We build cleaning machines and sell them through dealers to warehouse, factory and car-park operators.
They can't find staff for night sweeping, so we need a driverless floor sweeper.

1. Work: sweep dry floors alone, taking grit, leaves, cans and fine dust without leaving a cloud. 0 to 40 °C, with some wind-blown rain on open parking decks.
2. Output: 3,000 m² an hour on a path at least 1.0 m wide, right up to walls and posts. A brushed kerb must do no harm.
3. Energy: 24 V, like our chargers; 6 hours on a charge at an average of 800 W.
4. Dirt: at least 50 litres and 60 kg. One person empties it without lifting, with a push of 200 N at most. The grip takes a 300 N jerk.
5. Size over everything: 2.0 m long, 1.25 m wide, 1.35 m high. At most 500 kg empty, for dealers' tail lifts.
6. Movement: turn round in a 2.4 m aisle; climb a 5% ramp fully loaded.
7. People: it works among them. It must slow down near them, stop on touch and at drops, and have an emergency stop within reach. IEC 60335-2-72 and IEC 63327 apply.
8. Breakdown: one person can push a dead machine on the level, and it can be towed or lashed.
9. Service: a dealer's mechanic changes the wearing parts and the battery from beside the machine, with hand tools and no hoist under it.
10. Volume and cost: 300 a year, at a cost price of 15,000 euros and at most 150,000 euros of tooling.
11. Means: we have a machine shop, sheet-metal and welding shops, a paint line and assembly. Regular suppliers do castings, forgings, mouldings, extrusions, formed and printed plastics, rubber, springs, gears and electronics.

**Design reasoning**

**What the brief asks of the machine**

1. **Load cases.** I allow for 416 kg empty, so 476 kg full, or 4,670 N. A 5% ramp takes 233 N, rolling at 2% 93 N and brush drag about 70 N: together 400 N. On a 1.0 m path, 3,000 m²/h needs 3,000 / 3,600 / 1.0 = 0.83 m/s.

**Turning in the aisle with one drive**

2. **Three wheels, with a steered drive wheel in front.** Two driven rear wheels and a castor would turn in the same aisle. They need two motors, brakes and controllers, and the motors would stand where the dirt must come out. One wheel drive and a 200 W servo serve the cost aim better.
   - At 90° of lock it turns about the middle of the rear axle. The front sweeps 1,428 mm and a brush reaches 565 mm on the other side, so it needs a 2.0 m aisle.
   - The drive gives 66 N m on a 125 mm radius: 528 N against 400 N. Its top speed is 1.22 m/s.
   - The servo's 40:1 gearbox and gears of 22 and 110 teeth make 200:1, and 105 N m. With half the full machine on the wheel, scrubbing on the spot takes about 2,335 N × 0.8 × 0.03 m = 56 N m.
   - The peak push of 145 / 0.125 = 1,160 N acts 395 mm below the steering bearing: 458 N m. A crossed roller bearing takes that in 22 mm of height. Its open bore passes the motor's cables.

3. **Free rear wheels on stub axles.** A through axle would cross the hopper. If one wheel carried half the full machine, the 32 mm shank would see 2,335 N × 63 mm / 3,217 mm³ = 46 MPa.

**Lifting both dust and cans**

4. **A roller that throws litter over itself, backward.** Suction alone won't lift grit and cans at this power. A roller that throws forward needs its hopper ahead of it, from where it can't leave by the rear. The roller is 280 mm across and 620 long, at 450 rpm. A 500 W motor gives 2.4 N m, and about 10 N m after the 18:80 belt. The motor sits almost above the rocker's pivot, so its weight hardly presses on the bristles.

5. **Two 460 mm side brushes reach past the body**, 1,130 mm over the tips. Each head swings 35° inward about a sprung pivot when a kerb pushes it.

6. **Brushes float on the floor.** Two 1,500 N push rods lift by pins in slots, so brushes lie by their own weight. The roller needs at most 27 kg × 9.81 × 230/115 = 530 N. One rod lifts both side brushes through a cross shaft. Spare stroke lowers the roller 40 mm as it wears.

7. **Dust.** A fan draws air through a 3.5 m² panel filter, and a vibrating grid on the pleats clears it.

**Taking out 60 kg without lifting**

8. **The hopper rolls out at the rear.** A powered lift costs too much, and a lifted drawer would weigh 81 kg. Inside it measures 636 × 608 × 153 mm to the lip, 58 litres after its bevel. Its runners slide down two equal 12° slopes, so it stays level until its wheels land, 38 mm lower. Pushing it home empty takes about (206 + 50) N × tan 23° + 50 N = 160 N, with friction of 0.2 and two soft seals.

9. **The latch pulls upward.** It clamps the runners' sloping tails under matching rails, so the hopper can't slide back without first sinking. The latch is rated 3,200 N and used at 1,600 N.

**Working among people**

10. **See first, touch last.** One lidar stands on a low bridge, 1,199 mm high; a second looks under its view at the nose. They slow the machine to 0.2 m/s near anything ahead. A 25 mm safety edge leads the bumper. At its end, the full push gives 1,160 N × 235 mm / 1,630 mm³ = 167 MPa in the 25.4 × 3 tube, so I use S355, which yields at about twice that. Six laser sensors watch for drops.

11. **The roof lidar stands on steel.** Bolted to a plastic bridge it would shift with heat. A steel arch and two pillars carry it from the frame, and the bridge is a shroud.

12. **Stopping and pushing.** Either stop button or the safety edge drops two contactors and sets the wheel's spring brake. A hand lever frees the brake, and its switch keeps the drive dead. Four 24 mm eyes take tow or lashing hooks.

**Frame and skin at 300 a year**

13. **Welded S235 plate and square tube.** The mass limit leaves room for steel, so aluminium isn't worth its price. The deck and side plates are 7.94 mm.

14. **Formed ABS covers, 4 mm thick.** Injection moulds for shells this size would use up the tooling money on one or two of them; laid-up glass fibre costs hours for each cover. Forming needs one cheap tool per piece, draft and wide blends. Small sensor housings are printed, and the hollow bridge is rotomoulded in HDPE.

15. **Covers ignore the frame's errors.** They're bonded to 30 posts, whose screws float 3 mm every way. Each cover is set to its seams first. The hood snaps on ball studs, since the computer is behind it.

**Power and cables**

16. The battery is 24 V, 200 Ah: 4.8 kWh, exactly 800 W for 6 hours. It lies between the axles. A sealed box holds the drives, with 24 panel sockets, coded or counted to their leads. The frame carries no current. Each cover's loom ends in a plug.

**Making**
- Plates, brackets and sheet boxes: laser cut, folded where needed. Folds set the inside radii, 2 mm to 8 mm by thickness.
- Rails, tubes and beams: sawn. Hoops and handle: bent.
- Wheel hubs, axles, bearing seat and gears: turned in C45; the gears are hobbed.
- Guides, keepers and bushes: acetal, so the slides and lift shafts run dry.
- Bought: wheel drive, motors, push rods, bearings, brushes, filter, fan, battery, electronics, sensors, latch.

**Assembly and service**
1. Weld the whole frame and coat it; then fit guides, bushes, seals and sensors.
2. Fit rear wheels, steering with its drive, roller, and side brushes.
3. Fit fan, electrical box, computer and controls.
4. Screw on the posts; bond the covers in place.
5. Slide battery and filter in through the left upper door; fit doors, bumper and hopper.

The roller leaves through the left lower door after its arm and end plate.

**Check against the brief**
- Dust and litter pickup, heat and blown rain: to be tested.
- Output: speed met, 1.22 m/s against 0.83. Path: to be tested. The tips span 1.13 m, but the brushes lean 4° forward, so a 1.0 m path needs the bristles pressed down by about 5 mm. Edge sweeping and the kerb knock: to be tested.
- Six hours: to be tested, with no reserve. The motors of roller, fan and side brushes are rated at 930 W together, before driving, so the average must stay well below that. Cells serve until about 80% of their capacity is left, and then last 0.8 × 6 = 4.8 hours: missed there. Six hours take 200 / 0.8 = 250 Ah; whether that fits has to be worked out.
- Dirt: 58 litres against 50, met; 60 kg is the design load, and whether pan, runners and wheels bear it has to be worked out. The hopper rolls out without lifting, but nothing tips it, so grit must be shovelled out: missed there. A tipping stand with a hand crank must empty it at the container, at 200 N or less; it adds cost. Push of about 160 N: to be tested. The 300 N jerk gives 120 MPa in the handle if both legs share it, against 235 MPa for S235. One leg alone would see 300 N × 455 mm / 569 mm³ = 240 MPa, so strength isn't shown for a pull at a corner: the legs' shares have to be worked out, and the tube made thicker if they need it. Once the hopper stands free on its wheels, though, such a jerk would tip it back: missed there. So the handle must be hinged low down, to swing back under a pull, with a stop to push against and a light catch, so that it can't drop out behind while the machine sweeps; how low has to be worked out for the empty hopper.
- Size: 1,762 × 1,130 × 1,199 mm against 2,000 × 1,250 × 1,350, met.
- Mass: the design figure is 395 kg, but my sum of the pieces is about 416 kg. Both are under 500; to be weighed.
- Aisle: 2.0 m against 2.4, met. Ramp: 528 N against 400 N, met; grip to be tested.
- People: slowing, stopping at drops, stopping on touch at the front and the standards are to be tested. Stopping on touch is missed at flanks and tail, since only the front bumper has a safety edge. Both need edges too, laid so that doors and hopper still open. The stop button on the roof can be reached from the sides and rear but not from the front. So a second one stands on the hood, 0.7 m up and about 180 mm behind the front of the safety edge: reach met. At 0.2 m/s the full machine carries 9.5 J. A faster knock on a corner can bend the bumper, so it's bolted on.
- Pushing dead: about 93 N on the level, plus 70 N if the brushes are down, plus the drag of the gearing; to be tested. Without power the front wheel turns only against the servo's 200:1 gearing, so a machine that dies in a bend would be hard to steer away. The servo therefore has a second shaft end, sunk in its cap, for a 40 mm slip-on knob that comes with the machine, as the electrical box leaves no room to swing a crank: 200 / 4 = 50 turns, at 56 / 200 = 0.28 N m plus friction, swing the wheel by 90°. With the hood off, the hand has 24 mm behind the knob and about 65 mm above it: to be tested. Tow eyes: provided; their strength in towing and lashing is still to be calculated.
- Service: met for access to roller, filter and battery. The side brushes' screws are reached from below, under the lifted brush: to be tested. The drive wheel, rear tyres and rubber skirts wear too: a way to change them without a hoist isn't shown, and must be worked out. Each upper door has ten screws, which is slow for a filter, and the battery weighs 45 kg and needs a trolley or two people.
- Cost: neither the 15,000 euros apiece nor the 150,000 euros of tooling is costed yet; both must be before release. One wheel drive, the unpowered hopper, plain steel and formed covers serve it.

The model that follows doesn't have four of these changes yet: the tipping stand, the hinged handle, the added safety edges and the 250 Ah battery. I won't release it before they're in.

design.py (build123d, millimetres) builds the pieces and their assembly, and ends with product, the parts list, where each made piece names the folder of its shop programs. Its other words: bodies: what moves as one, the first standing still; joins: how the copies of a body hold; joints: a tree, each at 0 in the pose drawn; stops: copies that meet at the end of a range; loops: pins that close a linkage; couples: gears, screws, belts and cables; followers: pushed along until they touch; rolls: how it runs on the floor; springs: their two ends; cables: drawn only; order: each copy with the way it comes from, and how far; show: about six seconds of the product at work; along: threaded on before the wire is fixed; yearly: how many are made in a year; spec: the ratings, loads, sizes and flows of such a product; drives: what moves each axis; tools: tool points with their payload. Part 1 of 6:

FILE: design.py
"""Driverless floor sweeper: steered front drive wheel, two side brushes, overthrow roller and pull-out hopper.

+x is its right, +y its front, and the rear axle lies at y = 0.
"""
import math
from contextlib import contextmanager
from functools import cache

from build123d import *


ADD, CUT, KEEP = Mode.ADD, Mode.SUBTRACT, Mode.INTERSECT
UP = (Align.CENTER, Align.CENTER, Align.MIN)
DOWN = (Align.CENTER, Align.CENTER, Align.MAX)
X, Y, Z = Vector(1, 0, 0), Vector(0, 1, 0), Vector(0, 0, 1)
SIDES = (1, -1)

# ---- Body: five crowned faces that run into each other. Radii are (above or ahead, below or behind).
FLANK_X, FLANK_Y, FLANK_Z, FLANK_RZ, FLANK_RY, FLANK_BLEND = 462, 250, 310, (1980, 3600), 5900, 54
NOSE_Y, NOSE_Z, NOSE_RZ, NOSE_RX, NOSE_BLEND = 1275, 380, (830, 2400), 2000, 62
TAIL_Y, TAIL_Z, TAIL_RZ, TAIL_RX, TAIL_BLEND = -319, 450, (1400, 20000), 6600, 27
ROOF_Z, ROOF_Y, ROOF_RY, ROOF_RX, ROOF_BLEND = 1040, 370, (3300, 6400), 2000, 28
ARCH_Y, ARCH_Z, ARCH_R, ARCH_LIP, ARCH_DIP = 12, 150, 178, 85, 11
FENDER_R, FENDER_RUN, FENDER_RISE = 660, 80, 4
TUCK, TUCK_Z, TUCK_Y, TUCK_RUN = 16, 290, 990, 100  # the nose tucks in along its foot
BROW_Y, BROW_Z, BROW_SIZE, BROW_RISE = -194, 996, (60, 36), 9  # swelling round the rear camera
GRIP_Y, GRIP_SIZE, GRIP_DIP = -35, (32, 26), 7  # the service lid lifts straight off by a knob that stands in this dip
LID_KNOB, KNOB_NECK, KNOB_SEAL = (40, 16, 5), 14, (0.25, 1.75)  # the knob's diameter, height and rim; its rubber washer lies between these heights over the bottom of the dip
WALL, TRIM, SEAM, BOND, BACKING = 4, 2, 2, 0.2, 6
BACK_TOP = WALL + BOND
BACK_IN = BACK_TOP + BACKING

# ---- Seams and openings, seen from the side: (y, z) or (y, z, corner radius)
TAIL_SEAM, TAIL_TOP, TAIL_FOOT = -165, 911, 195
ROOF_SEAM, HOOD_SEAM, LAMP_SEAM, NOSE_SEAM, NOSE_FOOT, LAMP_X = 100, 676, 1042, 1066, 245, 242
PEAK = (404, 884)  # top cover, roof, belt and side panel meet here
BELT_SLOPE, BELT_WIDTH, BELT_END_R, WING_TIP = 23.5, 62, 28, 18
SKIRT_Z = 68
BRUSH_CUT = [(750, SKIRT_Z, 20), (950, NOSE_FOOT, 120)]
UPPER_DOOR = [(-112, 801, 35), (545, 790, 160), (800, 610, 500), (985, 358, 26), (130, 380, 200), (-118, 470, 25)]
LOWER_DOOR = [(60, 0), (60, 150), (215, 262, 30), (255, 326, 30), (878, 314, 60), (900, 0)]
UPPER_SCREWS = [(-80, 776), (215, 774), (490, 770), (746, 612), (918, 383), (690, 388), (428, 394), (160, 402), (-94, 488), (-93, 636)]
LOWER_SCREWS = [(283, 301), (235, 111), (670, 111), (862, 215)]
PANEL_SCREW, TAIL_SCREW = (-108, 436), (-212, 222)
DOOR_NOTCH = [(296, 380), (322, 364, 12), (356, 363, 12), (378, 378)]  # a fingertip lifts the upper door here
LAP = 14  # the backing frame reaches this far under its neighbours
UPPER_WINDOW = [(-45, 750, 30), (585, 750, 100), (745, 575, 200), (850, 425, 12), (130, 430, 150), (-45, 470, 20)]  # passes the battery and the filter
LOWER_WINDOW = [(300, 0), (300, 307, 25), (700, 307, 25), (775, 285, 25), (775, 124, 12), (657, 124, 8), (657, 0)]  # passes the roller, its arm and the end plate
BACKING_FRONT, BACKING_TONGUE = [(935, 480, 40), (990, 380, 40), (990, 0)], (-232, 250)

# ---- Tail, seen from behind: (x, z)
RECESS_HALF, RECESS_TOP, RECESS_R, RECESS_Y, RECESS_FOOT, RECESS_DRAFT, RECESS_EDGE = 312, 846, 70, -205, 428, 18, 12
OPENING_HALF = 332
CONSOLE_Y, CONSOLE_HALF, CONSOLE_TOP, CONSOLE_FLARE, CONSOLE_EDGE, POD_TOP = -282, 126, 789, 28, 10, 616
POD_HALF, POD_FOOT, POD_SHOULDER, POD_R, POD_EDGE = 175, 468, 570, 14, 7
REAR_WINDOW, REAR_PLATE_Z, REAR_PLATE_T, REAR_PLATE_LAP = (164, 100), 714, 2, 10
REAR_WINDOW_R = 8.5  # the router rounds the corners of the window that the plate lies behind
HATCH, HATCH_Z, HATCH_SLOT = 126, 540, (10, 28)
POD_SONAR, BOSS_X, BOSS_Z, BOSS_D, BOSS_Y = (149, 517), 364, 522, 66, -324
BAR_HALF, BAR_FOOT, BAR_TOP, BAR_R, BAR_SPLIT, BAR_LAMPS, BAR_LAMP_Z = 328, 913, 971, 45, (192, 207), (0, 120, 255), 942
LID_HALF, LID_Y, LID_BOW = 158, -108, 4100  # the lid's front edge is bowed to follow the roof's
# A rubber strip laps under the seam between top cover and roof, and carries a frame on whose foam seal and magnets the lid lies
TOP_SEAL, TOP_SEAL_FOOT, FRAME_T, FRAME_PLAN, FRAME_OPENING = (12, 2), 900, 3, (172, -122, 118), (128, -94, 86)
FRAME_TOP, LID_SEAL = WALL + TOP_SEAL[1] + BOND, (1, 6)  # the seal lies so far inside the lid's edge, and is so wide
MAGNET, STRIKER, LID_MAGNETS = (10, 3), (16, 1.5), [(side * 139, y) for side in SIDES for y in (-80, -4, 72)]
STOP_Y, HOOD_STOP_Z = 158, 700  # one stop button on the roof, and one on the hood for whoever stands in front
SOCKET_D, SOCKET_SCREW = 50, 36

# ---- Nose, seen from the front: (x, z)
PANEL_Y, PANEL_Z, PANEL_SIZE, PANEL_SLOPE = 1251, 402, (456, 88), 38
HEADLAMP_X, HEADLAMP_D = 186, 66
NOSE_PLATE, NOSE_PLATE_T, NOSE_PLATE_SCREW = (240, 72), 20, 106
NOSE_SONARS, FLANK_SONAR, HOOD_EYE = [(135, 487), (327, 485)], (983, 491), (1014, 718)
SONAR_D, SONAR_DISH, EYE_D, LAMP_D, LEAD_D, CORNER_LAMPS = 20, (50, 2.5), 18, 20, 14, (25, 38, 51)

# ---- Roof
POD_FACE_Y, POD_FACE, POD_EYES, POD_EYE_Z, POD_FLARE, POD_WALL = 1122, [(74, 862, 10), (46, 938, 10)], 30, 912, 12, 3
SOLE, BOSS_WALL, BOSS_LIPS = 1.2, 10, (-296, -286.5)  # blunt feet of the bonded housings
EAR_X, EAR_Y, EAR_Z, EAR_SIZE, EAR_FLARE = 361, 520, 955, (56, 54), 8
BRIDGE_Y, BRIDGE_DEPTH, BRIDGE_TOP, BRIDGE_R, BRIDGE_LEAN, BRIDGE_EDGE = 450, 226, 1134, 302, 10, 8
BRIDGE_BAND, BRIDGE_SILL = (9, 13, 2), 1047  # a band runs round each face: how far in, how wide, and how deep the face lies behind it; as deep and as low as the mould draws
TUNNEL_TOP, TUNNEL_R = 1106, 155
SADDLE, SADDLE_RISE, SCOOP_W, SCOOP_R, SCOOP_TOP = (180, 130), 15, 84, 256, 1141
BRIDGE_SCREWS, BRIDGE_LEAD = (166, 72), (166, 36)
TOE_X, TOE_DRAFT = (223, 197), 14  # blunt ends of the feet and of their scoops
LIDAR_D, LIDAR_H, LIDAR_SCREW, HEIGHT = 103, 56, 30, 1199
LIDAR_SEAT = HEIGHT - LIDAR_H
# The bridge is only a shroud. The lidar is screwed and dowelled to a steel arch inside it, which stands on the frame by two pillars
CORE_Z, CORE_R, CORE_T, CORE_CROWN, CORE_PORT = 932, (183, 201), 15.88, (38, 1115, 1129), (163, 40)
PILLAR, PILLAR_STUD, PILLAR_X, PILLAR_HOLES = (13, 110), 12, 156, (14, 20)  # across flats and length; the holes in beam and roof let it float
PILLAR_BAR, PILLAR_WASHER = (25.4, 12.7), (23, 8.4, 4)  # solid beams, and thick washers over their wide holes
STAND_D, STAND_SPIGOT, LIDAR_THREAD, LIDAR_SEAL = 16, (8, 3), (3.5, 14), (100, 84)

# ---- Stock
T2, T3, T5, T6, T8, T10 = 1.9, 3.04, 4.76, 6.35, 7.94, 9.53
BEND = {T2: 2, T3: 4, T5: 5.5, T6: 8}  # inside radius for each thickness
EDGE_BREAK = 0.3  # cut edges that a hand meets are tumbled, or on long pieces chamfered by so much
CLEAR = {3: 3.4, 4: 4.5, 5: 5.5, 6: 6.6, 8: 9, 10: 11}

# ---- Chassis
DECK_Z, DECK_HALF, DECK_REAR, DECK_FRONT, DECK_NOSE = 414, 338, -188, 1238, (165, 1176)
DECK_TOP, FRAME_HALF, FRAME_FOOT = DECK_Z + T8, 330, 75
BAY_HALF = FRAME_HALF - T8
RAIL, RAIL_WALL, RAIL_Y = 50.8, T5, (-185, DECK_NOSE[1])
RAIL_X, RAIL_TOP, RAIL_Z = FRAME_HALF - RAIL / 2, DECK_TOP + RAIL, DECK_TOP + RAIL / 2
TUBE, TUBE_WALL, HOOP_Z, HOOP_R, HOOP_Y, BEAM_Z = 25.4, 1.9, 917, 90, (-60, 335, 655, 900), 740
HOOP_TOP, PILLAR_SEAT, REAR_BAR, LOW_HOOP = HOOP_Z + TUBE / 2, HOOP_Z + TUBE / 2 - 3, 38.1, (1090, 757)
SIDE_PLATE = [(DECK_REAR, DECK_Z), (DECK_REAR, 289, 4), (-90, 215, 30), (-90, 120, 20), (-45, FRAME_FOOT, 20), (700, FRAME_FOOT, 8), (775, 135, 8), (775, 240, 8), (660, 240, 8), (660, 252, 8), (632, 285, 12), (632, DECK_Z)]
FRONT_HALF, FRONT_REAR, FRONT_FOOT = 140, 1178, 160
DECK_PORTS, PORT_D, BARREL_HOLE, BARREL_L = [(side * 165, 992) for side in SIDES], 40, 12.5, 52
# Four laser sensors look at the floor half a metre ahead of the front wheel, over the brushes and the bumper: place of the bracket, and how far it is turned outward
DROP_BRACKETS, DROP_LEAN, DROP_Z, DROP_W, DROP_REACH, DROP_FOOT = [((175, 1208), 0), ((255, 1180), 25)], 54, 293, 28, 14, 25
REAR_DROPS, DECK_EAR = [(side * 385, -215) for side in SIDES], ((345, 403), -235)  # two more look straight down behind the rear wheels
POST_D, POST_X, NOSE_POST_X, REAR_POST_X, POST_HOLE = 25.4, 190, 255, 230, (7, 12)
FLOAT_HOLE, POST_SHIM = 12, 2  # each post floats 3 every way in the frame, on a nylon shim that is chosen to suit and slips when the cover grows with heat
POST_WASHER = (25, 3)  # thick, and as wide as the hoops, so that the screw's pull goes into their side walls; the screws get threadlocker and 2 N m
FLANK_POSTS, SKIRT_POST = [(HOOP_Y[0], 530), (HOOP_Y[1], 812), (HOOP_Y[3], 530)], (215, 175)
NOSE_LOW_POST, NOSE_SIDE_Z, COVER_POST = (100, 312), 520, (200, 62)
POST_CROWN = (250, 0.9)  # the hood's front posts meet its tight brow, so their ends are arched: the radius, and the rise over a flat mitre
STUD, STUD_BALL, SNAP = (20, 13), (10, 8), (16, 15)  # the hood pulls up off four ball studs: their base, their ball and its height, and the rubber sockets
TRAY_HALF, TRAY_Y, TRAY_WING, TIP_POST_X = 145, (-100, 355), (218, -10, 95), 45
TRAY_TOP, ISOLATOR, START, SOUNDER, ANTENNA = HOOP_TOP + T3, (75, 40), (60, -20), (100, -20), (0, 250)
ISOLATOR_DEEP = 40
SEAM_SEAL = (40, 3)  # a strip under the seam between roof and hood
STOP_BLOCK = (30, 30)
TOW_D, FRONT_TOW, REAR_TOW = 24, (88, 184), (-120, 272)  # eyes for towing and lashing, two in the front plate and one in each side plate
COVER_DRAFT, RIM_GAP, SLEEVE_D = 5, 0.5, 10  # of the formed covers over the belt and the steering gears

# ---- Rear wheels
WHEEL_D, WHEEL_W, WHEEL_X, RIM_D, RIM_T, WHEEL_PCD = 300, 80, 405, 185, 4, 94
AXLE_Z = WHEEL_D / 2
BEARING_BORE, BEARING_OD, BEARING_W, BEARING_RING = 25, 52, 15, 33.6  # 6205
STUB_PILOT, STUB_FLANGE, STUB_PCD, STUB_SHOULDER, STUB_THREAD = (39.8, 6), (90, 12), 66, (32, 58), (20, 1.5, 27)
BEARING_X, HUB_D, HUB_FLANGE, HUB_FACE, HUB_ENDS, CLIP = FRAME_HALF + STUB_SHOULDER[1], 68, (120, 10), 20, (7, 6), (55, 2)
HUB_FIT = 0.02  # the outer rings turn with the hub, so their seat is tight, to M7

# ---- Steered drive wheel
STEER_Y, DRIVE_D, DRIVE_W, STEER_LOCK = 1050, 250, 80, 90
RING_BORE, RING_OD, RING_W, RING_TRACK, RING_PCD, RING_HOLES, RING_SINK = 80, 165, 22, 124, (97, 148), 10, 5.4  # crossed roller bearing
MODULE, GEAR_TEETH, PINION_TEETH, BACKLASH, GEAR_W, GEAR_BOSS, GEAR_BORE = 2, 110, 22, 0.16, 16, (112, 2), 50
SEAT_FLANGE, SEAT_RIM, SEAT_COLLAR = (172, 8), 3, (130, 110, 31)  # the turned seat keeps the bearing flat and centred under the welded deck
RING_Z = DECK_Z - SEAT_FLANGE[1] - RING_W
GEAR_Z, PINION_Y, PINION_W = RING_Z - GEAR_BOSS[1] - GEAR_W, STEER_Y - MODULE * (GEAR_TEETH + PINION_TEETH) / 2, GEAR_W + 4
DRIVE_BOLTS, STOP_R, STOP_ANGLE = [(u * 58, v * 62) for u in SIDES for v in SIDES], 97, 99
STOP_HEAD, STEER_SWITCH_GAP = 8, 1.5  # two flush switches sense the head of the gear's stop screw, and not the gear below it
STEER_SWITCH_Z = GEAR_Z + GEAR_W + STOP_HEAD + STEER_SWITCH_GAP
DRIVE_SPIGOT, DRIVE_DOWEL, DRIVE_SINK = (114, 4), (-85, 0), (14, 8.2)
DOWEL_SLOT, DOWEL_PROUD, SLOT_LEAD = (11, 8.1, 9), 8, 0.5  # the spigot centres the drive, so its dowel only clocks it, in a radial slot: length, width and depth
BRAKE_AT, BRAKE_LEVER, BRAKE_LIFT = (140, -10, 264), (75, 14, 6), 60  # the hand release lets a dead machine be pushed
OIL_PLUG, CASE_SCREWS = (69, 128, 19), (128, 8)  # on the front of the gear case: x, z and across flats; the circle and number of its cover's screws
GEAR_COVER, GEAR_COVER_HOLE, GEAR_COVER_SCREWS = (128, 60, STEER_Y - PINION_Y, 60), 212, [(115, side * 55) for side in SIDES]
SERVO, SERVO_PILOT, SERVO_PCD, SERVO_SHAFT = 84, 56, 96, 16
SERVO_END, SERVO_WELL = (8, 190, 213), (16, 203)  # the second shaft end's diameter, foot and top, and the well round it: a slip-on knob steers a dead machine
PILOT_PLAY = 0.4  # of seat and servo in the laser-cut deck; the backlash takes up both

# ---- Main roller, its rocker and its tunnel
ROLLER_D, ROLLER_L, ROLLER_AT, ROLLER_CORE, ROLLER_ROWS, ARCH_CUT = 280, 620, (500, 141), 110, 8, 146
ROCKER_AT, ROCKER_LIFT, CRANK_X, CRANK_ARM, ARM_X, ARM_W = (730, 170), (-10, 14), 150, 115, 372, 50
SHAFT_D, SHAFT_HALF, BUSH, BUSH_FLANGE, LEVER_HUB_D, PIN_D = 25.4, 382, (32, 12), (40, 3), 38.1, 8
SHIM = (37, 26, 1)  # shim rings, chosen to suit the welded frame, leave the cross shafts half a millimetre at each end
LEVER_HUB_L = ARM_X - FRAME_HALF - BUSH_FLANGE[1] - SHIM[2] - 0.5
UNIT_LONG, UNIT_WIDE, UNIT_BOLTS, UNIT_FLANGE, UNIT_H, UNIT_BORE, UNIT_SET = 113, 60, 90, 12, 33.3, 19.05, 6  # UCFL204-12; the left one is set up or down to level the roller
DOG_HEAD, DOG_COLLAR, DOG_PIN, KEY_L = (40, 24), (50, 12), (6, 60), 22
DOG_PLAY, ROLLER_FLAT, FLAT_DEEP = 0.15, (-350, -308), 1  # the left set screws bite on a flat, so that ring and dog slide off over their marks
BELT_PITCH, BELT_TEETH, BELT_W, BELT_PLD, BELT_BACK, PULLEY_TEETH, PULLEY_X, PULLEY_HUB = 5, 165, 15, 0.572, 1.168, (80, 18), 392, 9  # HTD 5M
PULLEY_END, MOTOR_ANGLE, MOTOR_D, MOTOR_L, MOTOR_PCD, MOTOR_SHAFT = PULLEY_X + BELT_W + 4, 38.5, 110, 200, 76, 12
BELT_COVER_R, BELT_COVER_DEEP, BELT_COVER_PAST, BELT_COVER_SCREWS, BAFFLE_W, MOTOR_SLOT = (76, 62), 35, 42, [(85, 0), (190, 0)], 80, (15.6, 9.6)
TUNNEL = [(655, FRAME_FOOT), (655, 250), (560, 352), (345, 378), (345, DECK_Z)]
REAR_WALL = [(345, FRAME_FOOT), (345, 270), (324, 263)]
END_PLATE = [(346, 65, 4), (654, 65, 4), (654, 235, 20), (625, 304, 20), (375, 304, 20), (346, 235, 20), (346, 160, 10), (322, 145, 10), (322, 110, 10), (346, 100, 6)]
END_FIXINGS = [(336, 128), (385, 270), (618, 268)]
RUBBER, SKIRT_FOOT, STRIP_Z, SIDE_STRIP_Z, STRIP_W, CROSS_SCREWS, SIDE_SCREWS = 4, 2, 86, 76, 18, (-285, -95, 95, 285), (-110, 0, 110)
CROSS_HALF, SIDE_HALF = 313, 154
FLAP_T, FLAP_FOOT, FLAP_PITCH, FLAP_SLIT = 1.5, 8, 20, 2  # the front flap is thin and slit, so that a leaf or a can pushes through
ROD_SHUT, ROD_STROKE, ROD_EYE, ROD_PIN, HUB_PIN, END_WASHER = 205, 50, 20, 10, 40, (22, 2)
ROD_SPARE = 21  # stroke left to lower the brushes as they wear: 40 at the roller
ROLLER_FLOAT, BRUSH_FLOAT = 28, 20  # the push rods lift by pins in slots, so the brushes lie on the floor by their weight and ride over it
PIN_SHOULDER, PIN_SLOT, PIN_WASHER, PLAIN_WASHER = 30, 10.4, (24, 8.4, 2), (16, 8.4, 1.6)
CRANK_PIN = (ROCKER_AT[0] + CRANK_ARM, ROCKER_AT[1])
ROLLER_LUG = (CRANK_PIN[0], CRANK_PIN[1] + ROD_SHUT + ROD_SPARE)

# ---- Side brushes; heights are from the plane of the bristle tips
BRUSH_X, BRUSH_Y, BRUSH_R, BRUSH_LEAN, DISC_R, DISC_TOP, DISC_T = 335, 982, 230, 4, 105, 128, 18
FLANGE, FLANGE_HUB, FLANGE_PCD, GEARMOTOR, GEARMOTOR_PCD, GEARMOTOR_SHAFT = (88, 8), (30, 16), 68, (62, 170), 48, 14
CRADLE_Z, CRADLE_L, SLOT_AT, SLOT_RADII, SLOT_ANGLES = 158, 96, (-40, 168), (44, 66), (30, 55, 72)
CRADLE_FRONT = (42, 222)  # a plate shields the motor: its place ahead of the shaft, and its top
SWING_AT, SWING_PIN, SWING_LUG_Y = (560, 385), (770, 485), 700  # both pins of the push rod draw out inward, over the rail
# Each head swings inward about an upright pivot when it meets a kerb or a post, and a spring brings it back to its stop
PIVOT, PIVOT_Z, PIVOT_SWING, PIVOT_BAR, PIVOT_BOSS_H, PIVOT_PIN, PIVOT_BUSH = (ARM_X + T10 / 2, 885), 400, 35, 31.75, 40, (16, 60), (18, 12, 24, 1)
KNUCKLE_L = PIVOT_PIN[1] - 2 * PIVOT_BUSH[3] - 0.4
FINGER, LEVER_Z, SPRING_ARM, SPRING_Y, SPRING_Z = (28, 38), 393, 28, 765, 412
SPRING_D, SPRING_WIRE, SPRING_COILS, SPRING_FREE = 16, 2.5, 26, 90
GOOSENECK = [SWING_AT, (700, PIVOT_Z + ARM_W / 2), (PIVOT[1] - PIVOT_BAR / 2, PIVOT_Z + ARM_W / 2)]
SWING_LUG = (SWING_LUG_Y, SWING_PIN[1] + math.sqrt((ROD_SHUT + ROD_STROKE - ROD_SPARE) ** 2 - (SWING_PIN[0] - SWING_LUG_Y) ** 2))

# ---- Hopper
HOPPER_HALF, HOPPER_REAR, HOPPER_FRONT, HOPPER_TOP, HOPPER_FLOOR, HOPPER_LIP, HOPPER_DECK, HOPPER_BEVEL = 306, -305, 335, 367, 100, 255, -150, (55, 48)
# Each side has two runners, far apart, which slide down equal slopes: the hopper stays level until its four wheels land, and then rolls away
# A hand pushes it back up and home against soft seals; the latch, which pulls upward, then clamps the rear runners' sloping tails under the keepers, so it can't slide back
RUNNER, RUNNER_L, RUNNER_TIP, RUNNER_SLOPE, REAR_RUNNER_Y = 12.7, 70, (320, 388), 12, (-184, 45)
LOCK_Y = -150  # behind here the rear runner's top and the keeper's underside fall at the runners' slope
GUIDE_Z, GUIDE_MOUTH, HUMP, GUIDE_BOLTS = 289, -186, (-150, 320), [(y, 303) for y in (-168, -130, 70, 290)]
RUNNER_NOSE, REAR_RUNNER_NOSE = (5.7, 24), (3.5, 24)  # the bevelled noses lead the hopper's sides into the bay
HOPPER_SIDE_END, HOPPER_EAR = 315, (210, 245, 390)  # each side rises to carry its front runner
SIDE_CLAMPS = [(-150, 345), (-158, 122), (285, 374)]  # screws hold a side here while its edges are broken; the welded runners and castor bracket shut the holes
KEEPER_RUN, KEEPER_GAP, KEEPER_BOLTS, REAR_BAR_Y = 160, 1, [(y, 398) for y in (-120, 70, 240)], -167
HANDLE_D, HANDLE_WALL, HANDLE_X, HANDLE_Y, HANDLE_Z, HANDLE_R = 22.225, T2, 263, -255, 822, 55
HANDLE_FOOT, HANDLE_PAD = 217, 22  # its legs run on through the hopper's top
CASTOR_D, CASTOR_W, CASTOR_AT, CASTOR_TOP, CASTOR_SLEEVE, CASTOR_FORK = 100, 32, (-158, 88), 145, 44, (50.8, 18)
CASTOR_X = HOPPER_HALF + T5 + CASTOR_SLEEVE / 2
HOPPER_RUN = math.floor((CASTOR_AT[1] - CASTOR_D / 2) / math.sin(math.radians(RUNNER_SLOPE)))  # down the slopes, until the wheels land
SWIVEL_AT, SWIVEL_D, SWIVEL_W, SWIVEL_TRAIL = (260, 280), 40, 18, 18  # the hopper's front rolls and steers on two swivel castors
SWIVEL_DROP = HOPPER_FLOOR - CASTOR_AT[1] + (CASTOR_D - SWIVEL_D) / 2
TOP_PAD, TOP_PAD_AT = (78, 70), (-165, -255)
LATCH_PLATE, LATCH_PLATE_Z, LATCH_SCREWS = (104, 150), 301, [(u * 15, z) for u in SIDES for z in (331, 353)]
LATCH_PLATE_HOLES = [(side * 46, 233) for side in SIDES]
NUT_PLATE = (50, 40)
LATCH_Y, LATCH_PIVOT, LATCH_TRUNNION, LATCH_GRIP, BAIL_HALF, BAIL_D = -321, 345, 303, (171, 255), 24, 6
HOOK, HOOK_W = [(-96, DECK_TOP + T5 / 2), (-212, DECK_TOP + T5 / 2), (-252, 445), (-329, 441), (-332, 468)], 36
HOOK_SCREWS, HOOK_WEB = [(0, -134), (0, -110)], [(-322, 430), (-200, 380)]
SEAL_H, SEAL_W, SEAL_WALL, HOPPER_SWITCH = 12, 25, 1.5, (326, 240)  # the hopper squeezes the hollow seals by a quarter, with about 50 N each
HOPPER_SWITCH_X = HOPPER_HALF + 4.5  # the switch's face reaches the hopper's side over all of its play between the guides

# ---- Filter, fan, battery and electrics
FILTER, FILTER_Y, FILTER_FRAME, FILTER_SLOTS, FILTER_TAB = (460, 310, 92), 140, 12, 3, (60, 2, 20, 9)
FOAM, FOAM_W, FOAM_FITTED, GASKET, GASKET_FITTED, GASKET_W = 6, 25, 4, 3, 2, 10  # foam pads and gaskets are squeezed by a third
LIP, LIP_FITTED, LIP_W, LIP_RIM = 6, 4.5, 10, (2.8, 8)  # the filter slides on a soft foam seal with a slippery skin, whose rim centres it in the housing
HOUSING, HOUSING_TOP, MOUTH_TOP = (FILTER[0] / 2 + 3, FILTER[1] / 2 + 3), 678, 666  # half its width and length inside
FILTER_SEAT = RAIL_TOP + 13  # high enough for the filter to come out over the rail
FILTER_TOP, MOUTH_X, MOUTH_RIM = FILTER_SEAT + LIP_FITTED + FILTER[2], -HOUSING[0] - T5, 22
FILTER_KNOBS = [(FILTER_Y + side * (HOUSING[1] + 14), (FILTER_SEAT + MOUTH_TOP) / 2) for side in SIDES]
FAN_AT, FAN_D, FAN_H, FAN_INLET, FAN_PCD, FAN_EAR, FAN_Z = (-100, FILTER_Y), 250, 116, 120, 276, (22, 7), HOUSING_TOP + T5
BEATER_HALF, BEATER_RIM, BEATER_WINDOW, BUFFER, BUFFER_X, BUFFER_Z = 150, 40, (72, 72), (20, 20), 120, 27
SHAKER_FEET, SHAKER_Z, SHAKER_SOCKET = (90, 60), 40, (120, FILTER_Y)
# The battery lies in a tray across the rails; with the straps off, it slides out level through the left upper door
BATTERY, BATTERY_Y, BATTERY_Z, BATTERY_PLAY, BATTERY_GRIP = (520, 260, 220), 486, RAIL_TOP + T2, 1, (110, 28, 25, 170)  # the grips' width, height, depth and level
SLIDE_HALF, SLIDE_RIM, SLIDE_WINDOW, STRAP_W, STRAP_LIP, STRAP_FOOT = 322, 40, (220, 190), 100, 30, 14
STRAP_SCREWS = [(u * RAIL_X, BATTERY_Y + v * 35) for u in SIDES for v in SIDES]
POLE_H, POLE_FUSES, POLE_FUSE_H, POLE_BAR = 14, (-30, -58), 30, 6
BOX, BOX_Y, BOX_RIM, LINK_Z = (530, 192, 275), 778, (560, 216), 597  # the box is sealed, and sheds its 40 W through its steel walls and the frame
CROSS_Y = (BOX_Y - 62, BOX_Y + 62, RAIL_Y[1] - RAIL / 2)
MOUNT_TOP, BOX_TOP = RAIL_TOP + T2 + T6, RAIL_TOP + BOX[2]
BOX_BOLTS = [(u * 190, y) for u in SIDES for y in CROSS_Y[:2]]
LID_Z, LID_SCREWS = BOX_TOP + T5 + GASKET_FITTED, [(x, BOX_Y + v * (BOX[1] / 2 + 6)) for x in (-255, -85, 85, 255) for v in SIDES]
COMPUTER_Y, PANEL_UNIT_Z = HOOP_Y[3] + TUBE / 2 + T3, 815
# Bought units in the box, on the computer panel and on the service tray: places across, place along, and width, length and height
UNITS = {"Branch fuses": ((-232,), BOX_Y, (50, 130, 40)), "Contactor": ((-178, -122), BOX_Y, (52, 76, 62)), "Traction drive": ((-64,), BOX_Y, (54, 130, 58)), "Steering drive": ((-14,), BOX_Y, (36, 112, 56)),
         "Twin motor driver": ((27, 68), BOX_Y, (36, 112, 52)), "Triple motor driver": ((109,), BOX_Y, (36, 112, 40)), "Safety relay": ((144,), BOX_Y, (23, 99, 60))}
PANEL_UNITS = {"Computer": ((-100,), PANEL_UNIT_Z, (210, 140, 60)), "Network switch": ((65,), PANEL_UNIT_Z, (80, 110, 30)), "Converter": ((165,), PANEL_UNIT_Z, (74, 74, 32))}
TRAY_UNITS = {"Touch screen": ((-45,), -35, (150, 96, 24)), "Fuse block": ((-60,), 62, (90, 40, 30))}
RESISTOR, RESISTOR_AT = (20, 50, 16), (-135, BOX_Y + 70)  # it lies across, ahead of the contactors
# Round connectors, each coded or counted in pins to fit its own lead: the plug's thread, the thread in the wall, diameter, and the plug's length
CONNECTORS, SOCKET_FACE, SOCKET_BACK, GLAND = {"Signal": (12, 16, 20, 45), "Power": (23, 25, 30, 60)}, 10, 12, (20, 12, 27)
FRONT_SOCKETS = {"wheel motor": (-85, 665), "wheel brake": (-125, 665), "locks": (-160, 665), "nose": (-195, 665), "hood": (-230, 665), "left brush": (-165, 620), "front drops": (-125, 620),
                 "steering": (85, 620), "roller motor": (165, 620), "roller rod": (125, 620), "right brush": (205, 620), "edge": (160, 665), "computer": (100, 665)}
POWER_LEADS, REAR_SOCKET_Z, GLANDS_X = ("wheel motor", "steering", "roller motor"), 717, (-192, 105)
REAR_SOCKETS = {"left flank": -245, "fan": -140, "battery": -105, "tray": -70, "stop button": -35, "top cover": 0, "rear shell": 35, "shaker": 70, "rear switches": 140, "brush rod": 175, "right flank": 245}
PANEL_SOCKETS, SOCKET_PITCH = {"Computer": ("rear camera", "screen", "antenna", "roof cameras", "hood cameras", "box"), "Network switch": ("low lidar", "roof lidar")}, 32
EAR, EAR_T = 12, 3
BOARD, BOARD_T, BOARD_X, BOARD_HOLES, BOARD_LIFT = (84, 110), 1.6, 204, [(u * 37, v * 50) for u in SIDES for v in SIDES], 6
# The board's plugs differ in family or in ways, unless their leads may change places
PLUGS = {"supply": (0, -47), "CAN in": (33, -38), "CAN out": (33, -27), "front sonars": (33, -15), "rear sonars": (33, -2), "rear lamps": (33, 10), "front lamps": (33, 28), "sounder": (14, 49),
         "locks": (-33, -35), "safety": (-33, -17), "front drops": (-33, 4), "rear switches": (-33, 28)}

# ---- Bumper and low lidar
# The lidars slow the machine to 0.2 m/s near anything ahead; the safety edge leads the lidar's guard by its whole depth, and switches after 5
BUMPER_R, BUMPER_HALF, BUMPER_Y, BUMPER_Z, EDGE = 780, 385, 1390, 90, (25, 30)
BUMPER_WALL, BUMPER_BOLTS, TUBE_PLUG = 3, [(1200, 180), (1200, 245)], (12, 3)
GUARD_AT, GUARD_TILT, GUARD_R, GUARD_WING, GUARD_H, GUARD_SUNK = (1334, 293), 10, 68, (104, -52), 112, 8
GUARD_EAR_Z = (194, 232)  # an ear props each wing of the guard against the front plate
BRACKET_Z, BRACKET_BOLTS = (164, 232), [(side * 52, 184) for side in SIDES]


# ======== Helpers

def outline(points):
    """A flat face through corners (u, v) or (u, v, radius)."""
    corners, legs = [Vector(*p[:2]) for p in points], []
    for k, (point, here) in enumerate(zip(points, corners)):
        back, on = (corners[k - 1] - here).normalized(), (corners[(k + 1) % len(corners)] - here).normalized()
        if len(point) > 2:
            half = math.radians(back.get_angle(on)) / 2
            run = point[2] / math.tan(half)
            legs.append([here + back * run, here + (back + on).normalized() * (point[2] / math.sin(half) - point[2]), here + on * run])
        else:
            legs.append([here])
    edges = []
    for leg, after in zip(legs, legs[1:] + legs[:1]):
        if len(leg) > 1:
            edges.append(Edge.make_three_point_arc(*leg))
        edges.append(Edge.make_line(leg[-1], after[0]))
    face = Face(Wire(edges))
    return face if face.normal_at().Z > 0 else -face


def mirrored(half):
    """Corners of a symmetric outline from those of its right half."""
    return [*half, *((-p[0], *p[1:]) for p in reversed(half))]


def grown(face, by):
    """A flat face with its outline moved outward."""
    face = Face(face.outer_wire().offset_2d(by, kind=Kind.INTERSECTION))
    return face if face.normal_at().Z > 0 else -face


def polar(radius, angle, centre=(0, 0)):
    return centre[0] + radius * math.cos(math.radians(angle)), centre[1] + radius * math.sin(math.radians(angle))


def facing(point, way, across=None):
    """The place at a point whose z axis runs along a way."""
    return Plane(origin=point, z_dir=way, x_dir=across).location


def side_plane(x):
    """Sketch plane (y, z) at x."""
    return Plane.YZ.offset(x)


def end_plane(y):
    """Sketch plane (x, z) at y; it faces the rear."""
    return Plane.XZ.offset(-y)


def front_plane(y):
    """Sketch plane (-x, z) at y; it faces the front."""
    return Plane(origin=(0, y, 0), x_dir=-X, z_dir=Y)


def punch(spots, d):
    """Round holes in the sketch that is being drawn."""
    with Locations(*spots):
        Circle(d / 2, mode=CUT)


def rod(d, z0, z1, at=(0, 0), mode=ADD):
    """A cylinder along z, in the piece that is being built."""
    with Locations((*at, min(z0, z1))):
        Cylinder(d / 2, abs(z1 - z0), align=UP, mode=mode)


def block(xs, ys, zs, mode=ADD):
    """A box between two values of x, of y and of z, in the piece that is being built."""
    with Locations(tuple(sum(pair) / 2 for pair in (xs, ys, zs))):
        Box(*(abs(b - a) for a, b in (xs, ys, zs)), mode=mode)


def spun(profile):
    """A solid of revolution about z, from corners (radius, z)."""
    with BuildPart() as turned:
        with BuildSketch(Plane.XZ):
            add(outline(profile))
        revolve(axis=Axis.Z)
    return turned.part


def strip(path, t, r=None):
    """The section of a strip of thickness t that is bent along a path of corners."""
    points, r = [complex(*p) for p in path], r or BEND[t]
    ways = [(b - a) / abs(b - a) for a, b in zip(points, points[1:])]

    def flank(side):
        for k, point in enumerate(points):
            a, b = ways[max(k - 1, 0)], ways[min(k, len(ways) - 1)]
            corner = point + side * 0.5j * t * (a + b) / (1 + (b / a).real)
            yield corner.real, corner.imag, *([r if (b / a).imag * side > 0 else r + t] if 0 < k < len(ways) else [])

    return outline([*flank(1), *list(flank(-1))[::-1]])


def circle_of(d, count, start=0, centre=(0, 0)):
    return [polar(d / 2, start + 360 * k / count, centre) for k in range(count)]


def both(half):
    return -half, half


def drill(places, d, depth=12, above=None):
    """Holes along -z of each place, in the piece that is being built."""
    above = depth if above is None else above
    with Locations(*(place * Pos(0, 0, above) for place in places)):
        Cylinder(d / 2, depth + above, align=DOWN, mode=CUT)


# ======== The body's surface

def crown(offset, radius):
    ahead, behind = radius if isinstance(radius, tuple) else (radius, radius)
    return offset * offset / (2 * (ahead if offset > 0 else behind))


def ramp(t):
    t = min(max(t, 0), 1)
    return t * t * t * (10 - 15 * t + 6 * t * t)


def outside(x, y, z):
    """Positive outside the body, negative inside, and nought on its surface."""
    arch = ARCH_DIP * ramp((ARCH_R + ARCH_LIP - math.hypot(y - ARCH_Y, max(z - ARCH_Z, 0))) / (1.4 * ARCH_LIP)) * ramp((y - TAIL_SEAM + ARCH_LIP - 20) / 200)
    fender = FENDER_RISE * ramp((FENDER_R - math.hypot(y, z)) / FENDER_RUN) * ramp((y - FLANK_Y + FENDER_RUN) / FLANK_Y)
    tuck = TUCK * ramp((TUCK_Z - z) / TUCK_RUN) * ramp((y - TUCK_Y) / TUCK_RUN)
    flank = FLANK_X - crown(z - FLANK_Z, FLANK_RZ) - crown(y - FLANK_Y, FLANK_RY) - arch + fender - tuck
    nose = NOSE_Y - crown(z - NOSE_Z, NOSE_RZ) - crown(x, NOSE_RX) - tuck
    tail = TAIL_Y + crown(z - TAIL_Z, TAIL_RZ) + crown(x, TAIL_RX)
    roof = ROOF_Z - crown(y - ROOF_Y, ROOF_RY) - crown(x, ROOF_RX) - GRIP_DIP * math.exp(-(x / GRIP_SIZE[0]) ** 2 - ((y - GRIP_Y) / GRIP_SIZE[1]) ** 2)
    brow = BROW_RISE * math.exp(-(x / BROW_SIZE[0]) ** 2 - ((y - BROW_Y) ** 2 + (z - BROW_Z) ** 2) / BROW_SIZE[1] ** 2)
    beyond = ((x - flank) / FLANK_BLEND, (-x - flank) / FLANK_BLEND, (y - nose) / NOSE_BLEND, (tail - y) / TAIL_BLEND, (z - roof) / ROOF_BLEND)
    return ROOF_BLEND * math.log(sum(map(math.exp, beyond))) - brow


def normal(x, y, z, step=0.01):
    here = outside(x, y, z)
    slope = (outside(x + step, y, z) - here, outside(x, y + step, z) - here, outside(x, y, z + step) - here)
    size = math.hypot(*slope)
    return [s / size for s in slope]


def onto(start, way, depth=0, run=0):
    """Where a line from inside the body comes to lie at a depth under its surface."""
    start, way, levels = tuple(start), tuple(way), [depth] if run else dict.fromkeys((0, depth))

    def miss(run, depth):
        point = [s + w * run for s, w in zip(start, way)]
        return outside(*([p + depth * n for p, n in zip(point, normal(*point))] if depth else point))

    while run % 60 == 0 and miss(run, 0) < 0:
        run += 60
    for level in levels:
        last, last_miss = run - 5, miss(run - 5, level)
        while abs(now := miss(run, level)) > 1e-4:
            last, last_miss, run = run, now, run - now * (run - last) / (now - last_miss)
    return Vector(start) + Vector(way) * run


def seat(start, way, depth=0):
    """The place on the surface that a line meets, sunk to a depth, with z pointing out."""
    point = onto(start, way)
    out = Vector(*normal(*point))
    return facing(point - out * depth, out)


def flank_seat(spot, side=1, depth=0):
    return seat((0, *spot), X * side, depth)


# Each region is lofted through a fan of sections: pivot, fan axis, middle way, fan angles, angles within a section, sections, points
REGIONS = {"flank": ((-250, 420, 500), Z, X, (-54, 49), (-43, 45), 78, 57), "front": ((0, 560, 470), X, Y, (-30, 104), (-86, 86), 46, 61),
           "top": ((0, 150, 540), X, Z, (-68, 62), (-80, 80), 66, 81), "tail": ((0, 330, 520), X, -Y, (-52, 44), (-72, 72), 44, 101)}


@cache
def sections(region, depth):
    """The middle and the curve of each section of a region, at a depth under the surface."""
    pivot, axis, middle, fan, span, count, points = REGIONS[region]
    turns, found = [math.radians(span[0] + (span[1] - span[0]) * i / (points - 1)) for i in range(points)], []
    for k in range(count):
        out = middle.rotate(Axis((0, 0, 0), axis), fan[0] + (fan[1] - fan[0]) * k / (count - 1))
        hub, spots, runs = Vector(pivot) + out * 60, [], [0, 0]
        for t in turns:
            spots.append(onto(hub, [u * math.cos(t) + v * math.sin(t) for u, v in zip(out, axis)], depth, runs[-2] and 2 * runs[-1] - runs[-2]))
            runs.append(math.dist(hub, spots[-1]))
        found.append((hub, Edge.make_spline(spots, parameters=list(range(points)))))
    return found


@cache
def body(region, depth=0):
    """One region of the body as a solid, its surface sunk to a depth."""
    return Solid.make_loft([Wire([rim, Edge.make_line(rim @ 1, hub), Edge.make_line(hub, rim @ 0)]) for hub, rim in sections(region, depth)])


@cache
def skin(region, top, bottom):
    """The layer of a region between two depths."""
    pairs = zip(sections(region, top), sections(region, bottom))
    return Solid.make_loft([Wire([a, Edge.make_line(a @ 1, b @ 1), b, Edge.make_line(b @ 0, a @ 0)]) for (_, a), (_, b) in pairs])


def panel(region, shape, view, top=0, bottom=WALL):
    """The part of the skin that lies within an outline, beyond the plane that this is drawn on."""
    with BuildPart() as cut:
        with BuildSketch(view):
            add(shape)
        extrude(amount=700)
        add(skin(region, top, bottom), mode=KEEP)
    return cut.part


def belt_z(y, up=0):
    """Height of the sloping seam that runs round the front, or of a line above it."""
    return PEAK[1] - (y - PEAK[0]) * math.tan(math.radians(BELT_SLOPE)) + up / math.cos(math.radians(BELT_SLOPE))


def belt_plane(up=0, y=PEAK[0]):
    return Plane(origin=(0, y, belt_z(y, up)), x_dir=X, z_dir=Z.rotate(Axis.X, -BELT_SLOPE))


def rim(plane, first, last, count):
    """Points of the seam that a plane makes on the body, between two angles."""
    return [onto(plane.origin, plane.x_dir.rotate(Axis((0, 0, 0), plane.z_dir), first + (last - first) * k / (count - 1))) for k in range(count)]


def seen(view, *seams):
    """The outline that seams (runs of arcs through three, five, seven ... points) and single corners make in a view."""
    runs = [[Vector(*tuple(view.to_local_coords(Vector(p)))[:2]) for p in seam] for seam in seams]
    arcs = [Edge.make_three_point_arc(*run[k:k + 3]) for run in runs for k in range(0, len(run) - 2, 2)]
    face = Face(Wire(arcs + [Edge.make_line(a[-1], b[0]) for a, b in zip(runs, runs[1:] + runs[:1])]))
    return face if face.normal_at().Z > 0 else -face


# Each cover is formed, and trimmed, along the z axis of its view
FLANK_VIEW, TAIL_VIEW, NOSE_VIEW = side_plane(FLANK_X - 200), end_plane(TAIL_SEAM - SEAM / 2), front_plane(NOSE_SEAM + SEAM / 2)
BELT_VIEW, LID_VIEW = belt_plane(SEAM / 2), Plane.XY.offset(BAR_TOP)
STRIP_VIEW = Plane(origin=belt_plane(y=NOSE_SEAM).origin, x_dir=-X, z_dir=BELT_VIEW.y_dir)
CORNER_VIEW = Plane(origin=belt_plane(y=NOSE_SEAM).origin, x_dir=BELT_VIEW.z_dir, z_dir=X + BELT_VIEW.y_dir)
END_VIEW = Plane(origin=(BAR_SPLIT[0], LID_Y, BAR_FOOT - BAR_R), x_dir=(3, 2, 0), z_dir=(2, -3, 2))
TOP_VIEW = Plane(origin=(0, *PEAK), x_dir=X, z_dir=(0, TAIL_TOP - PEAK[1], PEAK[0] - TAIL_SEAM)).offset(SEAM / 2)
ON_TOP = (-BOND - TRIM, -BOND)  # belt and lenses lie on the covers


# ======== Covers

def window(u0, u1, v0=0, v1=1200):
    return outline([(u0, v0), (u1, v0), (u1, v1), (u0, v1)])


def arch_outline(more=0):
    with BuildSketch() as arch:
        with Locations((ARCH_Y, ARCH_Z)):
            Circle(ARCH_R + more)
            Rectangle(2 * (ARCH_R + more), ARCH_Z, align=(Align.CENTER, Align.MAX))
    return arch.sketch


@cache
def side_outline():
    with BuildSketch() as side:
        add(outline([(TAIL_SEAM, TAIL_FOOT), (TAIL_SEAM, TAIL_TOP), PEAK, (NOSE_SEAM, belt_z(NOSE_SEAM)), (NOSE_SEAM, NOSE_FOOT), *BRUSH_CUT[::-1], (ARCH_Y, SKIRT_Z), (ARCH_Y, TAIL_FOOT)]))
        add(arch_outline(), mode=CUT)
    return grown(side.sketch.face(), -SEAM / 2)


def laid(part, view):
    """A cover that lies aslant, in the frame of its own view."""
    with BuildPart() as own:
        add(view.location.inverse() * part)
    return own.part


def handed(part):
    """The left twin of a right-hand piece."""
    with BuildPart() as twin:
        add(part)
        mirror(about=Plane.YZ, mode=Mode.REPLACE)
    return twin.part


@cache
def make_right_side_panel():
    with BuildSketch() as shape:
        add(side_outline())
        add([grown(outline(door), SEAM / 2) for door in (UPPER_DOOR, LOWER_DOOR)], mode=CUT)
        add(outline(DOOR_NOTCH), mode=CUT)
    with BuildPart() as side:
        add(panel("flank", shape.sketch, FLANK_VIEW))
        drill([flank_seat(PANEL_SCREW)], CLEAR[5])
        drill([flank_seat(FLANK_SONAR)], SONAR_D)
    return side.part


def make_left_side_panel():
    return handed(make_right_side_panel())


PANEL_FIXINGS = [*UPPER_SCREWS, *LOWER_SCREWS, PANEL_SCREW, TAIL_SCREW]


@cache
def make_right_backing():
    """The frame behind a side panel, which the doors and the rear shell screw to."""
    tongue_y, tongue_z = BACKING_TONGUE
    rear, foot, front = TAIL_SEAM - LAP, TAIL_FOOT + WALL, BACKING_FRONT[0][0]
    with BuildSketch() as shape:
        add(outline([(tongue_y, foot), (tongue_y, tongue_z, 12), (rear, tongue_z, 12), (rear, TAIL_TOP - LAP, 20), (PEAK[0], PEAK[1] + LAP, 60), (front, belt_z(front, LAP), 20), *BACKING_FRONT, (ARCH_Y, 0), (ARCH_Y, foot)]))
        add(outline([(ARCH_Y, 0), (ARCH_Y, SKIRT_Z + WALL), *((y, z + WALL, r) for y, z, r in BRUSH_CUT), (NOSE_SEAM, NOSE_FOOT + WALL), (NOSE_SEAM, 0)]), mode=CUT)
        add([arch_outline(WALL), outline(UPPER_WINDOW), outline(LOWER_WINDOW)], mode=CUT)
    with BuildPart() as backing:
        add(panel("flank", shape.sketch, FLANK_VIEW, BACK_TOP, BACK_IN))
        drill([flank_seat(spot) for spot in PANEL_FIXINGS], 6, 14)
    return backing.part


def make_left_backing():
    return handed(make_right_backing())


@cache
def make_right_upper_door():
    with BuildPart() as door:
        add(panel("flank", grown(outline(UPPER_DOOR), -SEAM / 2), FLANK_VIEW))
        drill([flank_seat(spot) for spot in UPPER_SCREWS], CLEAR[5])
    return door.part


def make_left_upper_door():
    return handed(make_right_upper_door())


@cache
def make_right_lower_door():
    with BuildSketch() as shape:
        add(side_outline())
        add(grown(outline(LOWER_DOOR), -SEAM / 2), mode=KEEP)
    with BuildPart() as door:
        add(panel("flank", shape.sketch, FLANK_VIEW))
        drill([flank_seat(spot) for spot in LOWER_SCREWS], CLEAR[5])
    return door.part


def make_left_lower_door():
    return handed(make_right_lower_door())


@cache
def make_right_belt_strip():
    start, end = PEAK[0] + WALL, LAMP_SEAM - SEAM / 2
    crest = start + BELT_WIDTH * math.sin(math.radians(BELT_SLOPE))
    corners = [(start, belt_z(start, SEAM / 2)), (crest, belt_z(crest, BELT_WIDTH), BELT_END_R), (end, belt_z(end, BELT_WIDTH)), (end, belt_z(end, SEAM / 2))]
    return panel("flank", outline(corners), FLANK_VIEW, *ON_TOP)


def make_left_belt_strip():
    return handed(make_right_belt_strip())

@cache
def make_right_corner_lens():
    ups, rear, inner = (SEAM / 2, BELT_WIDTH / 2, BELT_WIDTH), LAMP_SEAM + SEAM, LAMP_X + SEAM
    flank = [onto((0, rear, belt_z(rear, up)), X) for up in ups]
    front = [onto((inner, NOSE_SEAM, belt_z(NOSE_SEAM, up)), BELT_VIEW.y_dir) for up in ups[::-1]]
    return laid(panel("front", seen(CORNER_VIEW, flank, front), CORNER_VIEW, *ON_TOP), CORNER_VIEW)


def make_left_corner_lens():
    return handed(make_right_corner_lens())


def make_front_strip():
    return panel("front", window(-LAMP_X, LAMP_X, SEAM / 2, BELT_WIDTH), STRIP_VIEW, *ON_TOP)


def nose_recess(depth):
    """The shallow panel that holds the headlamps, with its bevel."""
    rise = NOSE_Y - PANEL_Y + 3 * WALL
    flare, shift = rise / math.tan(math.radians(PANEL_SLOPE)), depth * math.tan(math.radians(PANEL_SLOPE / 2))
    with BuildPart() as recess:
        for y, more in ((PANEL_Y - depth, shift), (PANEL_Y - depth + rise, shift + flare)):
            with BuildSketch(end_plane(y)):
                with Locations((0, PANEL_Z)):
                    SlotOverall(PANEL_SIZE[0] + 2 * more, PANEL_SIZE[1] + 2 * more)
        loft(ruled=True)
    return recess.part


@cache
def nose_form(depth):
    with BuildPart() as form:
        add(body("front", depth))
        add(nose_recess(depth), mode=CUT)
        fillet(form.edges(Select.NEW), 2 * WALL - depth)
        with Locations(*nose_sonar_seats(SONAR_DISH[0])):  # each sonar sits in a shallow dish
            Sphere(SONAR_DISH[0] + depth, mode=CUT)
    return form.part


def nose_sonar_seats(lift=(SONAR_D / 2 + 1.5) ** 2 / (2 * SONAR_DISH[0])):
    """Places over the bottoms of the dishes; as a rule, where a sonar's bezel bears."""
    return [seat((side * x, NOSE_SEAM, z), Y, SONAR_DISH[1] - lift) for x, z in NOSE_SONARS for side in SIDES]


def panel_seats(x, y=PANEL_Y):
    return [facing((side * x, y, PANEL_Z), Y) for side in SIDES]


def make_nose():
    top = rim(belt_plane(-SEAM / 2, NOSE_SEAM - 2 * LAP), 0, 180, 21)
    with BuildPart() as nose:
        with BuildSketch(NOSE_VIEW):
            add(seen(NOSE_VIEW, top, *([(x, 0, z)] for x, z in ((-FLANK_X, top[0].Z), (-FLANK_X, NOSE_FOOT + SEAM / 2), (FLANK_X, NOSE_FOOT + SEAM / 2), (FLANK_X, top[0].Z)))))
        extrude(amount=300)
        add(nose_form(0), mode=KEEP)
        add(nose_form(WALL), mode=CUT)
        drill(nose_sonar_seats(), SONAR_D)
        drill(panel_seats(HEADLAMP_X), 22.5)
        drill(panel_seats(NOSE_PLATE_SCREW), CLEAR[4])
    return nose.part


def hood_seam(y):
    """Where hood and roof meet, from the right flank over the crown to the left."""
    return rim(end_plane(y).shift_origin((0, y, belt_z(y) - 2 * LAP)), 0, 180, 21)


def corner_lamp_seats():
    middle = belt_plane(BELT_WIDTH / 2, LAMP_SEAM - 120)
    return [seat(middle.origin, X * side * math.cos(math.radians(a)) + middle.y_dir * math.sin(math.radians(a))) for side in SIDES for a in CORNER_LAMPS]


def hood_stop_seat(depth=0.02):
    """Sunk a little, so that the button's flange bears on the curved hood."""
    return seat((0, HOOD_SEAM, HOOD_STOP_Z), Y, depth)


def make_hood():
    with BuildPart() as hood:
        add(panel("front", seen(BELT_VIEW, hood_seam(HOOD_SEAM + SEAM), *([(x, NOSE_Y + 100, belt_z(NOSE_Y + 100))] for x in (-FLANK_X, FLANK_X))), BELT_VIEW))
        drill([flank_seat(HOOD_EYE, side) for side in SIDES], EYE_D)
        drill(corner_lamp_seats(), LAMP_D)
        drill([seat((side * POD_EYES, HOOD_SEAM, POD_EYE_Z), Y) for side in SIDES], LEAD_D)
        drill([hood_stop_seat()], 22.5)
    return laid(hood.part, BELT_VIEW)


def stop_seat(depth=0):
    return seat((0, STOP_Y, BAR_TOP), Z, depth)


def bridge_screw_seats(depth=0):
    return [seat((side * BRIDGE_SCREWS[0], BRIDGE_Y + end * BRIDGE_SCREWS[1], BAR_TOP), Z, depth) for side in SIDES for end in SIDES]


def bridge_lead_seat():
    return seat((BRIDGE_LEAD[0], BRIDGE_Y + BRIDGE_LEAD[1], BAR_TOP), Z)


def over_roof(x):
    """The upright places on the roof under both feet of the bridge."""
    return [Pos(onto((side * x, BRIDGE_Y, BAR_TOP), Z)) for side in SIDES]


def make_roof():
    rear, seam = onto((0, ROOF_SEAM + 2 * SEAM, BAR_TOP), Z), hood_seam(HOOD_SEAM - SEAM)
    with BuildPart() as roof:
        add(panel("top", seen(BELT_VIEW, seam, [rear - X * FLANK_X], [rear + X * FLANK_X]), BELT_VIEW))
        drill([stop_seat()], 22.5)
        drill(bridge_screw_seats(), 5.5)
        drill([bridge_lead_seat()], LEAD_D)
        drill(over_roof(PILLAR_X), PILLAR_HOLES[1])
        drill([flank_seat((EAR_Y, EAR_Z), side) for side in SIDES], 25, 16)
    return laid(roof.part, BELT_VIEW)


def rear_eye_seat():
    return seat((0, 0, BROW_Z), -Y)


def rear_lamp_seats():
    return [seat((x, 0, BAR_LAMP_Z), -Y) for x in sorted({side * x for x in BAR_LAMPS for side in SIDES})]


def lid_outline(gap):
    return outline(mirrored([(LID_HALF + gap, ROOF_SEAM + 50), (LID_HALF + gap, LID_Y - gap, 15 + gap)]))


def make_top_cover():
    ys = [ROOF_SEAM - 3 * SEAM + (PEAK[0] - WING_TIP - ROOF_SEAM + SEAM) * (k / 6) ** 1.4 for k in range(7)]
    right = [onto((0, y, belt_z(y, -SEAM / 2)), X) for y in ys]
    left, tip = [Vector(-p.X, p.Y, p.Z) for p in right], right[-1]
    crest = onto((0, ROOF_SEAM, BAR_TOP), Z)
    corners = [[(x, y, tip.Z)] for x, y in ((FLANK_X, tip.Y), (FLANK_X, TAIL_Y), (-FLANK_X, TAIL_Y), (-FLANK_X, tip.Y))]
    with BuildSketch() as shape:
        add(seen(TOP_VIEW, [*left[::-1], crest, *right], *corners))
        with Locations((0, TOP_VIEW.to_local_coords(onto((0, LID_Y, BAR_TOP), Z)).Y - LID_Y)):
            add(lid_outline(SEAM / 2), mode=CUT)
    with BuildPart() as cover:
        add(panel("top", shape.sketch, TOP_VIEW))
        drill([rear_eye_seat()], EYE_D)
        drill(rear_lamp_seats(), LAMP_D)
    return laid(cover.part, TOP_VIEW)


def lid_plan():
    with BuildSketch() as plan:
        add(lid_outline(-SEAM / 2))
        with Locations((0, ROOF_SEAM - LID_BOW)):
            Circle(LID_BOW, mode=KEEP)
    return plan.sketch.face()


def knob_seat(depth):
    return seat((0, GRIP_Y, BAR_TOP), Z, depth)


def magnet_seats(depth):
    return [seat((*spot, BAR_TOP), Z, depth) for spot in LID_MAGNETS]


def make_service_lid():
    with BuildPart() as lid:
        add(panel("top", lid_plan(), LID_VIEW))
        drill([knob_seat(0)], CLEAR[6])
    return lid.part


def make_lid_knob():
    (d, high, rim_), neck = LID_KNOB, KNOB_NECK / 2
    return spun([(3, 0), (neck, 0), (neck, high - rim_, 3), (d / 2, high - rim_, 2), (d / 2, high, 2), (0, high), (0, high - 4), (3, high - 4)])


def frame_outline(half, rear, front):
    return outline(mirrored([(half, rear, 15), (half, front, 15)]))


def make_lid_frame():
    """The ledge under the service lid; the seam round the lid is a gutter on it, outside the seal."""
    with BuildSketch() as shape:
        add(frame_outline(*FRAME_PLAN))
        add(frame_outline(*FRAME_OPENING), mode=CUT)
    with BuildPart() as frame:
        add(panel("top", shape.sketch, LID_VIEW, FRAME_TOP, FRAME_TOP + FRAME_T))
        drill(magnet_seats(FRAME_TOP), MAGNET[0] + 0.2)
    return frame.part


def make_lid_seal():
    inset, wide = LID_SEAL
    with BuildSketch() as shape:
        add(grown(lid_plan(), -inset))
        add(grown(lid_plan(), -inset - wide), mode=CUT)
    return panel("top", shape.sketch, LID_VIEW, FRAME_TOP - GASKET, FRAME_TOP)


def make_top_seal():
    """It sticks under the top cover, round the lid's opening and down both shoulders, and the roof's edge lies on it."""
    (lap, thick), run = TOP_SEAL, (0, PEAK[0] + 50)
    with BuildPart() as seal:
        with BuildSketch(Plane.YZ):
            add(outline([*((y, belt_z(y, -lap)) for y in run), *((y, belt_z(y, lap)) for y in run[::-1])]))
        extrude(amount=FLANK_X, both=True)
        split(bisect_by=Plane.XY.offset(TOP_SEAL_FOOT))
        for plan, mode in ((frame_outline(*FRAME_PLAN), ADD), (grown(lid_plan(), SEAM), CUT)):
            with BuildSketch(LID_VIEW):
                add(plan)
            extrude(amount=100, mode=mode)
        drill(post_places("Top cover front post"), POST_D + 4, 0, 200)
        add(skin("top", WALL, WALL + thick), mode=KEEP)
    return seal.part


def make_middle_lens():
    return panel("top", outline(mirrored([(BAR_SPLIT[0] - SEAM / 2, BAR_FOOT), (BAR_SPLIT[1] - SEAM / 2, BAR_TOP)])), end_plane(LID_Y), *ON_TOP)


@cache
def make_right_end_lens():
    (foot, top), r = (x + SEAM / 2 for x in BAR_SPLIT), BAR_R - 8
    corner = [polar(r, a, (BAR_HALF - r, BAR_TOP - 6 - r)) for a in (15, 30, 60, 90)]
    spots = [(BAR_HALF, BAR_FOOT + 4), *corner, ((corner[-1][0] + top) / 2, BAR_TOP - 3), (top, BAR_TOP), ((foot + top) / 2, BAR_LAMP_Z), *((foot + (BAR_HALF - 2 - foot) * k, BAR_FOOT) for k in (0, 0.35, 0.7, 0.87, 1))]
    return laid(panel("top", seen(END_VIEW, [onto((x, 0, z), -Y) for x, z in spots]), END_VIEW, *ON_TOP), END_VIEW)


def make_left_end_lens():
    return handed(make_right_end_lens())


def tapered(base, face, y0, y1):
    """A drafted block from one outline (x, z) at y0 to another at y1."""
    with BuildPart() as block:
        for corners, y in ((base, y0), (face, y1)):
            with BuildSketch(end_plane(y)):
                add(outline(corners))
        loft(ruled=True)
    return block.part
